**Background**

Joiners, fitters and site carpenters want one tool that does the work of a try square, a mitre square, a depth gauge, a marking gauge and a short level. We are a maker of hand tools and need a combination square for the trade-counter shelf: a sliding rule in a head with 90° and 45° working faces. It will be used in damp and dust, and carried in a tool bag. We expect to sell 60,000 a year.

**Goals**

- The rule is the trade's usual 305 mm long, marked in millimetres, and can be taken out and used alone. Nothing may drop off while it is out, and it must go back without fiddling.
- The head can be set anywhere over at least 230 mm of the rule.
- Locked by finger strength alone, weak hands included, the rule resists a 50 N push along its length.
- Released, the head slides under 5 N or less, but does not drop under its own weight.
- Both angles are true within ±0.5°.
- The square face is at least 90 mm long and the mitre face at least 55 mm. Both are at least 12 mm wide.
- The level reads true to the square face within 2 mm per metre.
- The tool carries its own marking point for wood and metal, covered when stowed.

**Constraints**

- It fits a retail tray of 340 × 140 × 20 mm.
- It weighs no more than 300 g.
- Factory cost, packed, is to stay under €3.50.
- We have no etching line, and we cannot grind round work finer than 0.6 mm.
- Assembly is by hand at a bench.

The designer's answer:

**What has to be true, and what only has to hold**

Only three surfaces set the angles: the rule's edge, whatever that edge rests on, and the working faces. The lock should add force and nothing else. If the rule rests on a floor about 40 mm long, half a degree is 41 × tan 0.5° = 0.36 mm of lift at one end. A careless hand can do that, so the lock has to pull the edge down onto its seat.

That rules out the simplest lock, a thumbscrew through the side of the head. It presses on the flat of the rule, and the user has to hold the edge down while tightening. I choose a hooked bolt that lies in the plane of the rule, square to its length. Its lip reaches into a groove along the rule, and a nut draws the rule's edge onto the slot's floor. The bolt and nut also stay within the thickness of the head, which suits the shallow tray.

**A head that is mostly air**

With the shortest faces allowed and a 26.5 mm flat between them, the outline covers about 3,500 mm². A solid zinc block 12 mm thick would weigh 3,500 × 12 × 0.0066 = 277 g, and the rule adds about 115 g, which breaks the 300 g limit. Solid aluminium would pass at about 115 g, but, cut from plate, the outline and every opening would have to be milled 60,000 times a year, and €3.50 does not pay for that. So the head is a zinc die casting: two wide fences on a 3 mm web, with a window for the nut and an opening for the vial.

The fences are 102 and 66 mm long and 15 mm wide, joined by a 26.5 mm flat. Their walls are 2 mm thick at the rim and thicken towards the web with an 8° slope. The die parts on the mid-plane, with 2° of draft, and two slides core the bolt's and the vial's holes from the flat and from the far end. The casting is painted first. Then 0.5 mm comes off the fences and rims, and the slot is sawn in the same set-up as the fences. Angle errors from reclamping are avoided, and the rule runs on bare metal.

The slot is 14.5 mm deep and 2.1 mm wide, open at both ends for the saw. Its floor is 26.5 + 14.5 = 41 mm long, because the mitre fence runs away at 45°. A relief 0.3 mm deep leaves a pad at each end, about 12 and 15 mm long, with the bolt pulling between them. The rule therefore cannot rock on a high spot under the bolt.

**The rule and its groove**

The rule is half-hard stainless strip, 25.5 × 2 mm, with a central groove 3 mm wide and 1 mm deep. The lip enters the groove by 0.7 mm and clears its floor by 0.3 mm. In a 1 mm rule with a groove of half its thickness, the same clearance would leave only 0.2 mm of hold.

We cannot etch, so the ticks are coined, 0.1 mm deep, on both edges of both faces in one stroke. I estimate 180 t for that, to be proved on the press. The groove is then milled and the edges and ends are ground. The groove runs out at both ends, so the rule slides right out.

**The hook, with and without the rule**

The bolt is cold-headed, with a rolled M4 thread and a 7.8 mm head milled away to let the rule pass. Fingers give 0.2 to 0.4 N·m on a small nut. With friction of 0.15 in the thread and under the nut, the effective arm is about 1.13 mm, so 0.3 N·m pulls 300 / 1.13 = 265 N. Two rubbing faces then hold 2 × 0.15 × 265 = 80 N. An M5 thread has an arm of about 1.23 mm and would hold only 0.3 × 200 / 1.23 = 49 N in the weakest hands, just short of the brief.

For strength I allow 0.6 N·m from a hard grip, a pull of 600 / 1.13 = 531 N. On the 14 mm² left beside the notch that is 38 MPa, and the 1.7 mm offset of the lip adds about 150 MPa. Even tripled for the notch's corners, the sum of 188 MPa stays under the 940 MPa yield of class 10.9. The hardness is there for the lip, which rubs on the rule at every setting.

With the rule out, the hook must neither turn nor drop. Two flats on its neck, 5.1 mm apart, lie in a cast keyway that tapers from 5.5 mm. A spring under the nut draws the bolt 0.55 mm down onto its shoulder. The lip would then miss the groove, so each end of it has a 25° ramp about 0.85 mm high, and the incoming rule lifts the hook into place. From its locked height, the neck has to rise 3.3 mm to clear the keyway. Six turns of slack give 4.2 mm and let the user press it out and turn the hook over, for the rule the other way up.

The spring also supplies the drag. It has 0.6 mm wire, 8 mm outside diameter, 2 active coils and 10 mm free length, which gives about 1.58 N/mm. One turn slack, it is compressed by 6.1 mm and pushes with 9.6 N, so the drag is 2 × 0.15 × 9.6 = 2.9 N.

The nut is turned from straight-knurled brass bar and chrome plated. At 14.5 mm across it is about as large as a 15 mm head allows without standing proud. A pocket 3.2 mm deep hides the spring, whose coils close up at 3 mm at most.

**Level and scriber**

A vial moulded and filled here would need a trade that we do not have, so I buy a sealed 9.5 × 40 mm unit. Its two seats are bored in line to 9.55 mm, parallel to the square fence. The play of 0.05 mm over at least 33.5 mm allows 1.5 mm per metre of tilt. That play is used to centre the bubble on a level plate before the glue sets, which saves an adjuster. An ABS plug closes the outer seat.

The scriber stows in a bore behind the square fence. It is a hardened stainless pin, 2 mm thick, with an acetal knob moulded over its head. The knob's split stem springs into a reamed 5 mm socket. We cannot grind a fine round point, so the tip has four facets.

**Putting it together**

1. Clean chips and paint from the slot and bores.
2. Glue the vial in, centre the bubble, then glue in the plug.
3. Hold the spring at the sleeve's end, pass the bolt through from the flat, and start the nut in the window. The bolt's tail reaches 17 mm past the sleeve, so the nut starts without compressing the 10 mm spring.
4. Push in the scriber.
5. With the nut a turn slack, slide in the rule and tighten.
6. Check both angles against masters.

**Check against the brief**

- Rule 305 mm long, ticked every millimetre, removable: met, but the scale's figures aren't in the model yet.
- Nothing loose: not shown. The nut keeps the bolt and spring in the head, but the scriber hangs on sprung acetal prongs, whose grip after creep has to be worked out and tested.
- Rule going back without fiddling: to be tested one way up, missed the other. With the nut slack, the 0.85 mm ramps cover the hook's 0.55 mm drop, but for the rule the other way up the hook must first be turned over by hand, pressed in against up to 11 N of spring. That stays open: the rule must be made thick enough for a groove in each face, or the client asked to allow the turn.
- Setting range: met, 305 − 41 = 264 mm with the whole floor on the rule.
- 50 N hold: not yet shown for weak hands, 0.3 × 200 / 1.13 = 53 N at 0.2 N·m and 106 N at 0.4 N·m. The weakest hands have only 6% to spare, on assumed friction, so the hold has to be measured at 0.2 N·m. If it falls short, a smaller spring and hub would shorten the arm.
- Sliding force under 5 N: met by calculation, 2.9 N of drag at one turn slack. The spring reaches the limit at a friction of 5 / (2 × 9.6) = 0.26, so its drag has to be measured on a dry, dusty rule.
- Not dropping under its own weight: to be tested. The head and its fittings weigh about 1.1 N, against 2.9 N of drag at one turn slack and 2.2 N at three, and the margin depends on friction. A softer spring, of 0.58 N/mm and 12 mm free length, would give only 1.4 N at one turn and 1.2 N at three. The stiffer one makes the rule harder to feed in.
- Angles within ±0.5°: to be tested against masters.
- Face sizes: met, 102 and 66 mm long, 15 mm wide; the slot splits the part of each face that lies beside the rule.
- Level: the seats allow at most 1.5 mm per metre; the finished reading is to be tested.
- Marking point: met; stowed, it lies 25 mm inside the head.
- Tray: met, 305 × 123 × 15 mm over the rule and the knob.
- Mass: met, about 230 g.
- Cost: not costed; parts, labour and packing have to be priced before release. The casting, the coined scales, the bought vial and the absence of adjusters serve it.
- Damp, dust and tool bag: not shown. The cut zinc is bare and the spring only blackened, so the spring needs stainless wire, and the whole tool a trial in wet, grit and knocks.

Some weak spots remain. Neither the vial nor the pads can be adjusted later. At 265 N of pull, with the head at one end of the rule, a knock of about 265 × 19 / 305 = 16.5 N at the far tip, in the plane of the rule, can lift it off a pad; a longer flat must spread the pads. The slot has no lead-in, so the rule is fed in by hand until its mouths are chamfered. The hook's bore and the vial seats still need machining after casting, because cast draft would leave the lip hardly any hold in the groove and let the vial lie out of true.

design.py (build123d, millimetres) builds the pieces and their assembly, and ends with product, the parts list, where each made piece names the folder of its shop programs.

FILE: design.py
"""Combination square, 305 mm: a grooved stainless rule in a die-cast zinc head with level and scriber."""
from math import ceil, cos, degrees, radians, sin, tan

from build123d import *


# Rule
RULE_L, RULE_W, GROOVE_W = 305, 25.5, 3
RULE_T, GROOVE_DEPTH = 2, 1  # half-hard precision strip, with the same scales on its back
TICK_PITCH, TICK_SHORT, TICK_HALF, TICK_CM = 1, 4, 5.5, 7
TICK_DEPTH, TICK_ANGLE = 0.1, 90
RULE_OUT = 31  # how far the rule stands past the square fence

# Head: X runs from the square fence, Y from the short flat, Z from the parting plane; _AT and _END are depths under the flat
HEAD_L, HEAD_W = 102, 15
FLAT_L, MITRE_L, MITRE_ANGLE = 26.5, 66, 45
RIM, RIM_DRAFT, FOOT = 2, 8, 4.2  # the fences' wall at its edge, its inner slope, and its width where it joins the web
WEB_T, CHEEK_T, STEP_AT, CHEEK_END = 3, 5.5, 18, 19.7
EDGE_R, ROOT_R, BLEND_R = 0.7, 0.8, 0.5
DRAFT, STOCK, OVERRUN = 2, 0.5, 1
TIP_W, TIP_R = 5, 1.5
HOLLOW = [(59, -43), (44, -43.5), (33.5, -66), (33.5, -90.5), (25, -HEAD_L - OVERRUN)]  # finger hollow, and the bow round the vial
WINDOW_X, WINDOW_AT, WINDOW_END, WINDOW_RIB, WINDOW_R = 6, 20.5, 52.5, 7.3, 2
WINDOW_ARC = [(50, -34.5), (39, -42), (31, -WINDOW_END)]
OVAL_AT, OVAL_END, OVAL_W, OVAL_END_W = 60, 94.5, 22.5, 12
AXIS_X = 19  # bolt and vial lie on one axis
SLEEVE_D, SLEEVE_END = 11.5, 23
BOSS_D, BOSS_PROUD, BOSS_R, RECESS_D = 13.5, 0.5, 1, 11.5
HOUSING_X, HOUSING_D, HOUSING_AT, HOUSING_R = 5.5, 7.5, 70, 3
SLOT_DEPTH = 14.5
SLOT_W = RULE_T + 0.1
RELIEF_DEPTH, RELIEF_SPAN, SAW_D = 0.3, 6, 50  # leaves the slot's floor a pad on each side of the bolt
BORE_D, BORE_END = 8, 17.3  # for the hook
KEYWAY_D, KEYWAY_W, CORE_DRAFT = 6.9, 5.5, 1.5  # cast hole with two flats for the bolt's neck
SEAT_D, SEAT_AT = 9.55, 57.5  # takes a standard 9.5 x 40 vial and a film of glue
RECESS_L, WELL_D, WELL_L = 1.4, 7.5, 3.5  # the plug's recess, and a blind well for spare glue behind the vial
SOCKET_D, SOCKET_L, SOCKET_SINK, SCRIBER_HOLE, SCRIBER_HOLE_L, DRILL_POINT = 5, 9, 5.6, 4.8, 26, 118

# Lock bolt, M4 x 0.7, class 10.9
BOLT_D, BOLT_PITCH, BOLT_L, BOLT_TIP = 4, 0.7, 39, 0.5
HOOK_D, HOOK_L, HOOK_R, SHANK_D, THREAD_AT = 7.8, 15.5, 0.3, 3.5, 22
NECK_D, NECK_W, NECK_R, NECK_END, NECK_CONE = 6.5, 5.1, 0.15, 18.5, 30  # its flats keep the hook in line with the slot
LIP_L, LIP_H, LIP_R, NOTCH_END, NOTCH_PLAY, NOTCH_R = 2, 1, 0.2, 14.5, 0.3, 0.5
LIP_LAND, LIP_RAMP = 4, 25  # a ramp at each end of the lip lets the rule lift it into the groove

# Thumb nut and its spring
NUT_D, NUT_L, NUT_CHAMFER, NUT_SINK, NUT_RIBS, KNURL_DEPTH = 14.5, 8.5, 0.6, 6, 40, 0.3
HUB_D, HUB_L, POCKET_D, POCKET_DEPTH, NUT_LEAD = 10.5, 1.5, 8.5, 3.2, 4.2
SPRING_D, SPRING_WIRE, SPRING_COILS, SPRING_FREE = 8, 0.6, 2, 10

# Vial and its plug
VIAL_D, RING_GAPS = 9.5, (17.5, 22)
VIAL_L = 40
RING_W, RING_DEPTH = 0.4, 0.2  # the rings are printed on the vial and drawn as grooves
FLANGE_T, FLANGE_PLAY, SPIGOT_D, PLUG_WALL, PLUG_R, PLUG_DRAFT = 1.2, 0.25, 9.45, 1.2, 0.35, 0.5

# Scriber
KNOB_D, KNOB_L, KNOB_R, KNOB_RIBS, KNOB_DRAFT = 7, 10, 1.2, 18, 1
STEM_D, STEM_BORE, STEM_L, STEM_R, SLIT_W = 4.85, 3.3, 7, 0.25, 1.2  # split into two spring prongs
BEAD_D, BEAD_L, BEAD_RAMP, STEM_TIP = 5.2, 0.8, 0.8, 4.6  # drawn free; the socket springs the prongs in
PIN_D, PIN_L, PIN_GRIP, TAPER_L, TAPER_D = 2, 32, 7, 6, 0.8
POINT_ANGLE = 30
PIN_HEAD_D, PIN_HEAD_L, PIN_HEAD_R = 3, 1, 0.3  # anchors the pin in its knob

RULE_Y = RULE_W / 2 - SLOT_DEPTH
HOOK_AT = GROOVE_W / 2 - RULE_Y - LIP_L
SHANK_AT = NECK_END + (NECK_D - SHANK_D) / 2 / tan(radians(NECK_CONE))
FLOOR_L = FLAT_L + SLOT_DEPTH / tan(radians(MITRE_ANGLE))
LOW = (Align.CENTER, Align.CENTER, Align.MIN)


def fence_line(inset, longer=0):
    """The corners of square fence, short flat and mitre fence, set in from the working faces."""
    a, run = radians(MITRE_ANGLE), MITRE_L + longer
    tip = (FLAT_L + run * cos(a) - inset * sin(a), -run * sin(a) - inset * cos(a))
    return [(inset, -HEAD_L - OVERRUN - longer), (inset, -inset), (FLAT_L - inset * tan(a / 2), -inset), tip]


def mitre_point(inset, depth):
    """The place at that depth on a line set in from the mitre fence."""
    return FLAT_L - inset / sin(radians(MITRE_ANGLE)) + depth / tan(radians(MITRE_ANGLE)), -depth


def along_head(x, depth):
    """A plane across the head whose normal points away from the rule."""
    return Plane(origin=(x, -depth, 0), x_dir=(1, 0, 0), z_dir=(0, -1, 0))


def drill_point(d):
    return d / 2 / tan(radians(DRILL_POINT / 2))


def drilled(d, depth):
    """The room that a twist drill leaves, along +Z."""
    with BuildPart() as hole:
        with BuildSketch(Plane.XZ):
            Polygon((0, 0), (d / 2, 0), (d / 2, depth), (0, depth + drill_point(d)), align=None)
        revolve(axis=Axis.Z)
    return hole.part


def knurl(d, ribs):
    """The outline of a straight knurl: flat crests with vee grooves between them."""
    pitch, half = 360 / ribs, degrees(KNURL_DEPTH / (d / 2))
    return [(r * cos(radians(n * pitch + turn)), r * sin(radians(n * pitch + turn)))
            for n in range(ribs) for r, turn in ((d / 2, -half), (d / 2 - KNURL_DEPTH, 0), (d / 2, half))]


def grip(d, length, ribs, taper=0):
    """A ribbed prism that stands on z = 0."""
    with BuildPart() as body:
        for z in (0, length):
            with BuildSketch(Plane.XY.offset(z)):
                Polygon(*knurl(d - 2 * z * tan(radians(taper)), ribs), align=None)
        loft(ruled=True)
    return body.part


def graduations():
    """The ticks of both edges on the grooved face; the zero end is at x = 0, and the scale runs towards -X."""
    half = TICK_DEPTH * tan(radians(TICK_ANGLE / 2))
    lengths = {n * TICK_PITCH: TICK_CM if n % 10 == 0 else TICK_HALF if n % 5 == 0 else TICK_SHORT for n in range(1, RULE_L // TICK_PITCH)}
    with BuildPart() as ticks:
        for size in (TICK_SHORT, TICK_HALF, TICK_CM):
            with BuildSketch(Plane.XZ.offset(RULE_W / 2 + OVERRUN)):
                with Locations([(-x, RULE_T / 2) for x in lengths if lengths[x] == size]):
                    Polygon((-half, 0), (0, -TICK_DEPTH), (half, 0), align=None)
            extrude(amount=-size - OVERRUN)
        mirror(about=Plane.XZ)
    return ticks.part


def make_rule():
    ticks = graduations()
    with BuildPart() as rule:
        with BuildSketch(Plane.YZ):
            Rectangle(RULE_W, RULE_T)
            with Locations((0, RULE_T / 2)):
                Rectangle(GROOVE_W, 2 * GROOVE_DEPTH, mode=Mode.SUBTRACT)
        extrude(amount=-RULE_L)
        add([ticks, ticks.mirror(Plane.XY)], mode=Mode.SUBTRACT)
    return rule.part


def web_half():
    """The web above the parting plane, with the nut's window and the vial's oval."""
    with BuildSketch() as window:
        with BuildLine():
            Polyline(WINDOW_ARC[-1], (WINDOW_X, -WINDOW_END), (WINDOW_X, -WINDOW_AT), mitre_point(WINDOW_RIB, WINDOW_AT), WINDOW_ARC[0])
            ThreePointArc(*WINDOW_ARC)
        make_face()
        fillet(window.vertices(), WINDOW_R)
    with BuildSketch() as oval:
        with BuildLine():
            side = ThreePointArc((OVAL_END_W / 2, -OVAL_AT), (OVAL_W / 2, -(OVAL_AT + OVAL_END) / 2), (OVAL_END_W / 2, -OVAL_END))
            Line((0, -OVAL_AT), side @ 0)
            Line(side @ 1, (0, -OVAL_END))
            mirror(about=Plane.YZ)
        make_face()
    heel = fence_line(TIP_W)[-1]
    with BuildPart() as web:
        with BuildSketch() as plan:
            with BuildLine():
                edge = Polyline(*fence_line(RIM / 2), heel, HOLLOW[0])
                for point in HOLLOW[1:]:
                    edge = TangentArc(edge @ 1, point, tangent=edge % 1)
                Line(HOLLOW[-1], fence_line(RIM / 2)[0])
            make_face()
            fillet(plan.vertices().sort_by_distance(heel)[0], TIP_R)
            add(window.sketch, mode=Mode.SUBTRACT)
            with Locations((AXIS_X, 0)):
                add(oval.sketch, mode=Mode.SUBTRACT)
        extrude(amount=WEB_T / 2, dir=(0, 0, 1))
        draft(web.faces().filter_by(Plane.XY, reverse=True), Plane.XY, DRAFT)
        fillet(web.faces().sort_by(Axis.Z)[-1].edges(), EDGE_R)
    return web.part


def recess(floor, corners):
    """The room between the fences above a floor, with sloping sides and round corners."""
    with BuildPart() as room:
        with BuildSketch(Plane.XY.offset(floor)):
            Polygon(*corners, align=None)
        extrude(amount=HEAD_W / 2, dir=(0, 0, 1))
        draft(room.faces().filter_by(Plane.XY, reverse=True), Plane.XY.offset(HEAD_W / 2), -RIM_DRAFT)
        fillet(room.edges() - room.edges().group_by(Axis.Z)[-1], ROOT_R)
    return room.part


def barrel(x, d, start, end, edge=EDGE_R):
    """A round boss along the head, between two depths; its ends are coned for draft."""
    lean = d / 2 * tan(radians(DRAFT))
    with BuildPart() as boss:
        with BuildSketch() as half:
            Polygon((x, -start), (x, -end), (x + d / 2, -end + lean), (x + d / 2, -start - lean), align=None)
            fillet(half.vertices().group_by(Axis.X)[-1], edge)
        revolve(axis=Axis((x, 0, 0), (0, 1, 0)))
    return boss.part


def casting():
    """The head's outside as it is cast, with stock on the fences, the rims and the sleeve's end."""
    foot, rim = fence_line(FOOT), fence_line(RIM, 2 * FOOT)
    with BuildPart() as head:
        # Fences, the cheeks of the rule's slot between them, and the web
        with BuildSketch():
            Polygon(*fence_line(-STOCK)[::-1], foot[0], (FOOT, -CHEEK_END), mitre_point(FOOT, CHEEK_END), foot[-1], align=None)
        extrude(amount=HEAD_W / 2 + STOCK, dir=(0, 0, 1))
        draft(head.faces().filter_by(Plane.XY, reverse=True), Plane.XY, DRAFT)
        add(recess(CHEEK_T / 2, rim), mode=Mode.SUBTRACT)
        add(recess(WEB_T / 2, [rim[0], (RIM, -STEP_AT), mitre_point(RIM, STEP_AT), rim[-1]]), mode=Mode.SUBTRACT)
        add(web_half())
        mirror(about=Plane.XY)
        # Bolt sleeve, blended into the cheeks
        add(barrel(AXIS_X, SLEEVE_D, RIM / 2, SLEEVE_END + STOCK))
        fillet(head.edges(Select.NEW).filter_by(lambda e: abs(e.center().Z) > WEB_T / 2 and e.length > SLEEVE_D), BLEND_R)
        # Vial bosses and scriber housing, cut off square at the head's end
        add(barrel(AXIS_X, BOSS_D, WINDOW_END - BOSS_PROUD, OVAL_AT + BOSS_PROUD))
        add(barrel(AXIS_X, BOSS_D, OVAL_END - BOSS_PROUD, HEAD_L + BLEND_R, BOSS_R))
        add(barrel(HOUSING_X, HOUSING_D, HOUSING_AT, HEAD_L + OVERRUN + HOUSING_R, HOUSING_R))
        split(bisect_by=Plane.XZ.offset(HEAD_L), keep=Keep.BOTTOM)
        fillet(head.edges().filter_by(Axis.Y).filter_by(lambda e: 0 < e.center().X < HOUSING_X and abs(e.center().Z) < HOUSING_D / 2
                                                        and e.center().Y < -HOUSING_AT), BLEND_R)
    return head.part


def keyway():
    """The cast hole from the floor of the hook's bore out through the sleeve."""
    with BuildPart() as hole:
        with BuildSketch(along_head(AXIS_X, BORE_END)):
            Circle(KEYWAY_D / 2)
            Rectangle(KEYWAY_W, KEYWAY_D, mode=Mode.INTERSECT)
        extrude(amount=SLEEVE_END + OVERRUN - BORE_END, taper=CORE_DRAFT)
    return hole.part


def vial_pockets():
    """The cast recess for the plug, and the well behind the inner seat."""
    with BuildPart() as pockets:
        for d, mouth, depth in ((RECESS_D, HEAD_L, RECESS_L), (WELL_D, SEAT_AT, WELL_L)):
            with BuildSketch(along_head(AXIS_X, mouth)):
                Circle(d / 2)
            extrude(amount=-depth, taper=2 * CORE_DRAFT)
    return pockets.part


def make_head():
    with BuildPart() as head:
        add(casting())
        # Working faces, rims and the nut's seat
        with BuildSketch():
            faces = fence_line(0, FOOT)
            Polygon(*faces[::-1], (faces[-1][0], faces[0][1]), align=None)
        extrude(amount=HEAD_W / 2, both=True, mode=Mode.INTERSECT)
        with Locations(along_head(AXIS_X, SLEEVE_END)):
            Cylinder(SLEEVE_D / 2, 2 * STOCK, align=LOW, mode=Mode.SUBTRACT)
        # Rule slot, relieved between its two pads
        with BuildSketch():
            with Locations((FLOOR_L / 2, 0)):
                Rectangle(2 * FLOOR_L, 2 * SLOT_DEPTH)
            with Locations((AXIS_X, SAW_D / 2 - SLOT_DEPTH - RELIEF_DEPTH)):
                SlotCenterToCenter(RELIEF_SPAN, SAW_D)
        extrude(amount=SLOT_W / 2, both=True, mode=Mode.SUBTRACT)
        # The hook's bore, from the short flat, and the keyway under it
        with Locations(along_head(AXIS_X, 0)):
            Cylinder(BORE_D / 2, BORE_END, align=LOW, mode=Mode.SUBTRACT)
        add(keyway(), mode=Mode.SUBTRACT)
        # Both vial seats, bored in line from the far end
        with Locations(along_head(AXIS_X, SEAT_AT)):
            Cylinder(SEAT_D / 2, HEAD_L, align=LOW, mode=Mode.SUBTRACT)
        add(vial_pockets(), mode=Mode.SUBTRACT)
        # Scriber hole, with a reamed socket at its mouth
        with Locations(along_head(HOUSING_X, HEAD_L).reverse()):
            add(drilled(SCRIBER_HOLE, SCRIBER_HOLE_L), mode=Mode.SUBTRACT)
        with Locations(along_head(HOUSING_X, HEAD_L)):
            CounterSinkHole(SOCKET_D / 2, SOCKET_SINK / 2, SOCKET_L, counter_sink_angle=90)
    return head.part


def lip_line(reach, offset=0):
    """The lip's pulling face as (x, z), from ramp to ramp, out to that reach on each side."""
    land, z = LIP_LAND / 2 + offset * tan(radians(LIP_RAMP / 2)), LIP_L + offset
    end = z - (reach - land) * tan(radians(LIP_RAMP))
    return [(-reach, end), (-land, z), (land, z), (reach, end)]


def make_lock_bolt():
    """The hook's end is at z = 0; the rule passes on the -Y side of the notch, and the lip reaches into its groove."""
    flat, reach = RULE_T / 2 + NOTCH_PLAY, HOOK_D / 2 + OVERRUN
    with BuildPart() as notch:
        with BuildSketch(Plane.XZ.offset(-flat)):
            Polygon(*lip_line(reach), (reach, NOTCH_END), (-reach, NOTCH_END), align=None)
        extrude(amount=HOOK_D)
        fillet(notch.edges().group_by(Axis.Y)[-1].sort_by(Axis.Z)[:3], LIP_R)
        fillet(notch.edges().group_by(Axis.Y)[-1].sort_by(Axis.Z)[-1], NOTCH_R)
    with BuildPart() as bolt:
        with BuildSketch(Plane.XZ) as half:
            Polygon((0, 0), (HOOK_D / 2, 0), (HOOK_D / 2, HOOK_L), (NECK_D / 2, HOOK_L), (NECK_D / 2, NECK_END), (SHANK_D / 2, SHANK_AT),
                    (SHANK_D / 2, THREAD_AT), (BOLT_D / 2, THREAD_AT), (BOLT_D / 2, BOLT_L - BOLT_TIP), (BOLT_D / 2 - BOLT_TIP, BOLT_L), (0, BOLT_L), align=None)
            fillet(half.vertices().sort_by_distance((HOOK_D / 2, 0))[0], HOOK_R)
            fillet(half.vertices().sort_by_distance((NECK_D / 2, HOOK_L))[0], NECK_R)
        revolve(axis=Axis.Z)
        # Flats on the neck
        with BuildSketch(Plane.XY.offset(HOOK_L)):
            with GridLocations(2 * NECK_W, 0, 2, 1):
                Rectangle(NECK_W, NECK_D)
        extrude(amount=SHANK_AT - HOOK_L, mode=Mode.SUBTRACT)
        # Top of the lip, and the notch behind it
        with BuildSketch(Plane.XZ.offset(LIP_H - flat)):
            Rectangle(2 * reach, 2 * LIP_L)
        extrude(amount=HOOK_D, mode=Mode.SUBTRACT)
        add(notch.part, mode=Mode.SUBTRACT)
    return bolt.part


def make_thumb_nut():
    """The hub bears on the sleeve at z = 0, and the spring lies in its pocket."""
    with BuildPart() as nut:
        with Locations((0, 0, HUB_L)):
            Cylinder(NUT_D / 2, NUT_L - HUB_L, align=LOW)
        chamfer(nut.edges().filter_by(GeomType.CIRCLE), NUT_CHAMFER)
        add(grip(NUT_D, NUT_L, NUT_RIBS), mode=Mode.INTERSECT)
        Cylinder(HUB_D / 2, HUB_L, align=LOW)
        Cylinder(POCKET_D / 2, POCKET_DEPTH, align=LOW, mode=Mode.SUBTRACT)
        for mouth, d in ((Plane.XY.offset(NUT_L), NUT_SINK), (Plane.XY.offset(POCKET_DEPTH).reverse(), NUT_LEAD)):
            with Locations(mouth):
                CounterSinkHole(BOLT_D / 2, d / 2, counter_sink_angle=90)
    return nut.part


def make_lock_spring():
    with BuildPart() as spring:
        with BuildSketch():
            Circle(SPRING_D / 2)
            Circle(SPRING_D / 2 - SPRING_WIRE, mode=Mode.SUBTRACT)
        extrude(amount=POCKET_DEPTH)
    return spring.part


def make_vial():
    """A sealed, bought unit with two rings on each side of its middle."""
    with BuildPart() as vial:
        Cylinder(VIAL_D / 2, VIAL_L, align=LOW)
        with BuildSketch(Plane.XZ):
            with Locations([(VIAL_D / 2, VIAL_L / 2 + side * gap / 2) for gap in RING_GAPS for side in (-1, 1)]):
                Rectangle(2 * RING_DEPTH, RING_W)
        revolve(axis=Axis.Z, mode=Mode.SUBTRACT)
    return vial.part


def make_vial_plug():
    """The flange's underside is at z = 0, clear of the recess's floor; the hollow spigot pilots in the seat and bears on the vial."""
    with BuildPart() as plug:
        with BuildSketch():
            Circle((RECESS_D - FLANGE_PLAY) / 2)
        extrude(amount=FLANGE_T, taper=PLUG_DRAFT)
        fillet(plug.edges().sort_by(Axis.Z)[-1], PLUG_R)
        with BuildSketch():
            Circle(SPIGOT_D / 2)
            Circle(SPIGOT_D / 2 - PLUG_WALL, mode=Mode.SUBTRACT)
        extrude(amount=SEAT_AT + VIAL_L + FLANGE_T - HEAD_L, taper=PLUG_DRAFT)
        fillet(plug.edges().filter_by(GeomType.CIRCLE).filter_by_position(Axis.Z, 0, 0).sort_by(SortBy.RADIUS)[:2], PLUG_R)
    return plug.part


def make_scriber_knob():
    """Moulded over the pin's head. The shoulder is at z = 0, and the split stem points to -Z, with a bead near its end."""
    bead = BEAD_RAMP - STEM_L
    with BuildPart() as knob:
        Cylinder(KNOB_D / 2, KNOB_L, align=LOW)
        fillet(knob.edges().sort_by(Axis.Z)[-1], KNOB_R)
        add(grip(KNOB_D, KNOB_L, KNOB_RIBS, KNOB_DRAFT), mode=Mode.INTERSECT)
        with BuildSketch(Plane.XZ):
            Polygon((STEM_BORE / 2 - STEM_L * tan(radians(KNOB_DRAFT)), 0), (STEM_BORE / 2, -STEM_L), (STEM_TIP / 2, -STEM_L), (BEAD_D / 2, bead),
                    (BEAD_D / 2, bead + BEAD_L), (STEM_D / 2, bead + BEAD_L + BEAD_RAMP), (STEM_D / 2, 0), align=None)
        revolve(axis=Axis.Z)
        with BuildSketch():
            Rectangle(KNOB_D, SLIT_W)
        extrude(amount=-STEM_L, taper=-KNOB_DRAFT, mode=Mode.SUBTRACT)
        fillet(knob.faces().filter_by(Plane.XY).filter_by_position(Axis.Z, 0, 0)[0].inner_wires().edges(), STEM_R)
        with Locations((0, 0, PIN_GRIP - PIN_L)):
            add(make_scriber_pin(), mode=Mode.SUBTRACT)
    return knob.part


def make_scriber_pin():
    """The needle point is at z = 0."""
    spread = PIN_L * tan(radians(POINT_ANGLE / 2))
    with BuildPart() as pin:
        with BuildSketch(Plane.XZ) as half:
            Polygon((0, 0), (TAPER_D / 2, 0), (PIN_D / 2, TAPER_L), (PIN_D / 2, PIN_L - PIN_HEAD_L), (PIN_HEAD_D / 2, PIN_L - PIN_HEAD_L),
                    (PIN_HEAD_D / 2, PIN_L), (0, PIN_L), align=None)
            fillet(half.vertices().group_by(Axis.X)[-1], PIN_HEAD_R)
        revolve(axis=Axis.Z)
        for side in (Plane.XZ, Plane.YZ):
            with BuildSketch(side):
                Polygon((0, 0), (spread, PIN_L), (-spread, PIN_L), align=None)
            extrude(amount=PIN_HEAD_D, both=True, mode=Mode.INTERSECT)
    return pin.part


if __name__ == "__main__":
    MID = HEAD_W / 2
    lying = Pos(0, 0, MID)

    assembly = Compound(children=[
        lying * make_head(),  # Head-1
        lying * Pos(RULE_L - RULE_OUT, RULE_Y) * make_rule(),  # Rule-1
        lying * along_head(AXIS_X, HOOK_AT).location * make_lock_bolt(),  # Lock bolt-1
        lying * along_head(AXIS_X, SLEEVE_END).location * make_lock_spring(),  # Lock spring-1
        lying * along_head(AXIS_X, SLEEVE_END).location * make_thumb_nut(),  # Thumb nut-1
        lying * along_head(AXIS_X, SEAT_AT).location * make_vial(),  # Vial-1
        lying * along_head(AXIS_X, HEAD_L - FLANGE_T).location * make_vial_plug(),  # Vial plug-1
        lying * along_head(HOUSING_X, HEAD_L).location * make_scriber_knob(),  # Scriber knob-1
        lying * along_head(HOUSING_X, HEAD_L + PIN_GRIP - PIN_L).location * make_scriber_pin(),  # Scriber pin-1
    ])

    NUT_OFF = 360 * ceil((HOOK_AT + BOLT_L - SLEEVE_END) / BOLT_PITCH)
    SCRIBER_OFF = PIN_L - PIN_GRIP + 1
    RULE_OFF = [RULE_OUT - RULE_L - 1, RULE_OUT + FLOOR_L + 1]  # clear of the slot, either way
    SLACK = 6  # turns of the nut that let the bolt's neck be pressed out of the keyway and turned over
    BOLT_IN = SLACK * BOLT_PITCH

    BOLT_SEATED = HOOK_AT + HOOK_L - BORE_END
    product = {
        "name": "Combination square 305 mm",
        "yearly": 60000,
        "pieces": {
            "Head": {"folder": "head", "material": "zinc", "finish": "black paint"},  # fences, rims and slot are cut after painting and stay bright
            "Rule": {"folder": "rule", "material": "stainless spring steel 301", "finish": "stainless steel"},
            "Lock bolt": {"folder": "lock_bolt", "material": "bolt steel 23MnB4", "finish": "zinc steel",
                          "threads": [{"male": True, "d": BOLT_D, "pitch": BOLT_PITCH, "from": [0, 0, BOLT_L], "to": [0, 0, THREAD_AT]}]},
            "Lock spring": {"folder": "lock_spring", "material": "spring steel", "finish": "blackened steel"},
            "Thumb nut": {"folder": "thumb_nut", "material": "brass C360", "finish": "chrome",
                          "threads": [{"male": False, "d": BOLT_D, "pitch": BOLT_PITCH, "from": [0, 0, POCKET_DEPTH], "to": [0, 0, NUT_L - (NUT_SINK - BOLT_D) / 2]}]},
            "Vial": {"bought": "spirit level vial 9.5 x 40", "material": "acrylic", "grams": 3,
                     "finish": "#bfe87a plastic"},  # a clear tube with green spirit and a bubble
            "Vial plug": {"folder": "vial_plug", "material": "ABS", "finish": "black plastic"},
            "Scriber knob": {"folder": "scriber_knob", "material": "acetal (POM)", "finish": "black plastic"},
            "Scriber pin": {"folder": "scriber_pin", "material": "stainless steel 420", "finish": "stainless steel"},
        },
        "bodies": {"head": ["Head-1", "Vial-1", "Vial plug-1"], "rule": ["Rule-1"], "bolt": ["Lock bolt-1"], "nut": ["Thumb nut-1"],
                   "scriber": ["Scriber knob-1", "Scriber pin-1"]},
        "joins": [["Vial-1", "Head-1", "glue"], ["Vial plug-1", "Head-1", "glue"], ["Scriber pin-1", "Scriber knob-1", "overmould"]],
        "joints": [
            # The bolt turns only when pressed out of its keyway; its range is that with the rule out, as the groove leaves it 1 mm
            {"name": "hook", "type": "turn-slide", "on": "head", "moves": "bolt", "at": [AXIS_X, -HOOK_AT, MID], "axis": [0, 1, 0],
             "range": {"slide": [BOLT_SEATED, BOLT_IN], "turn": [-180, 180]}, "after": {"lock": 360 * SLACK, "setting": RULE_OFF[1], "hook.slide": BOLT_IN}},
            {"name": "lock", "type": "screw", "on": "bolt", "moves": "nut", "at": [AXIS_X, -SLEEVE_END, MID], "axis": [0, -1, 0],
             "pitch": BOLT_PITCH, "range": [0, NUT_OFF], "comes_out": True},
            {"name": "setting", "type": "slide", "on": "head", "moves": "rule", "at": [AXIS_X, RULE_Y, MID], "axis": [1, 0, 0],
             "range": RULE_OFF, "after": {"lock": 360}, "comes_out": True, "holds_by": ["Lock bolt-1", "Rule-1"]},
            {"name": "scriber", "type": "slide", "on": "head", "moves": "scriber", "at": [HOUSING_X, -HEAD_L, MID], "axis": [0, -1, 0],
             "range": [0, SCRIBER_OFF], "comes_out": True, "holds_by": ["Scriber knob-1", "Head-1"]},
        ],
        "stops": [{"joint": "lock", "at": 0, "between": ["Thumb nut-1", "Head-1"]},
                  {"joint": "hook.slide", "at": BOLT_SEATED, "between": ["Lock bolt-1", "Head-1"]},
                  {"joint": "hook.slide", "at": BOLT_IN, "between": ["Thumb nut-1", "Head-1"]},
                  {"joint": "scriber", "at": 0, "between": ["Scriber knob-1", "Head-1"]}],
        "springs": [{"copy": "Lock spring-1", "from": ["head", [AXIS_X, -SLEEVE_END, MID]], "to": ["nut", [AXIS_X, -SLEEVE_END - POCKET_DEPTH, MID]]}],
        "order": [
            {"put": ["Head-1"]},
            {"put": ["Vial-1"], "from": [0, -1, 0], "travel": 50},  # the square fence stands on a level plate, and the bubble is centred before the glue sets
            {"put": ["Vial plug-1"], "from": [0, -1, 0], "travel": 10},
            {"put": ["Lock spring-1"], "path": [[0, -10, 0], [0, 0, 20]]},
            {"put": ["Lock bolt-1"], "from": [0, 1, 0], "travel": 45},
            {"put": ["Thumb nut-1"], "path": [[0, -19, 0], [0, 0, 20]]},
            {"group": "scriber", "steps": [{"put": ["Scriber pin-1"]}, {"put": ["Scriber knob-1"], "from": [0, -1, 0], "travel": 20}]},
            {"put": ["@scriber"], "from": [0, -1, 0], "travel": 30},
            {"put": ["Rule-1"], "from": [1, 0, 0], "travel": 110},  # with the nut a turn slack, and tightened afterwards
        ],
        "stands": False,  # held against the work; put down, it lies on its side, on the head and the rule's far end
        "carries": [{"on": ["Rule-1"], "newtons": 50, "way": [1, 0, 0]}],
        "spec": {"size": [RULE_L, HEAD_L + KNOB_L + RULE_W - SLOT_DEPTH, HEAD_W], "grams": 230,
                 "loads": [{"joint": "lock", "newton_metres": 0.6},
                           {"on": "Rule-1", "newtons": 20, "way": [0, 0, -1], "at": [RULE_L - RULE_OUT, RULE_Y, MID]},
                           {"on": "Head-1", "newtons": 100, "way": [1, 0, 0], "at": [0, -HEAD_L, MID]}]},
        "show": [{"move": {"lock": 360}, "seconds": 0.7}, {"move": {"setting": -200}, "seconds": 1.6}, {"move": {"setting": -90}, "seconds": 0.9},
                 {"move": {"lock": 0}, "seconds": 0.7}, {"move": {"scriber": SCRIBER_OFF}, "seconds": 1.3}, {"move": {"scriber": 0}, "seconds": 1.1}],
    }
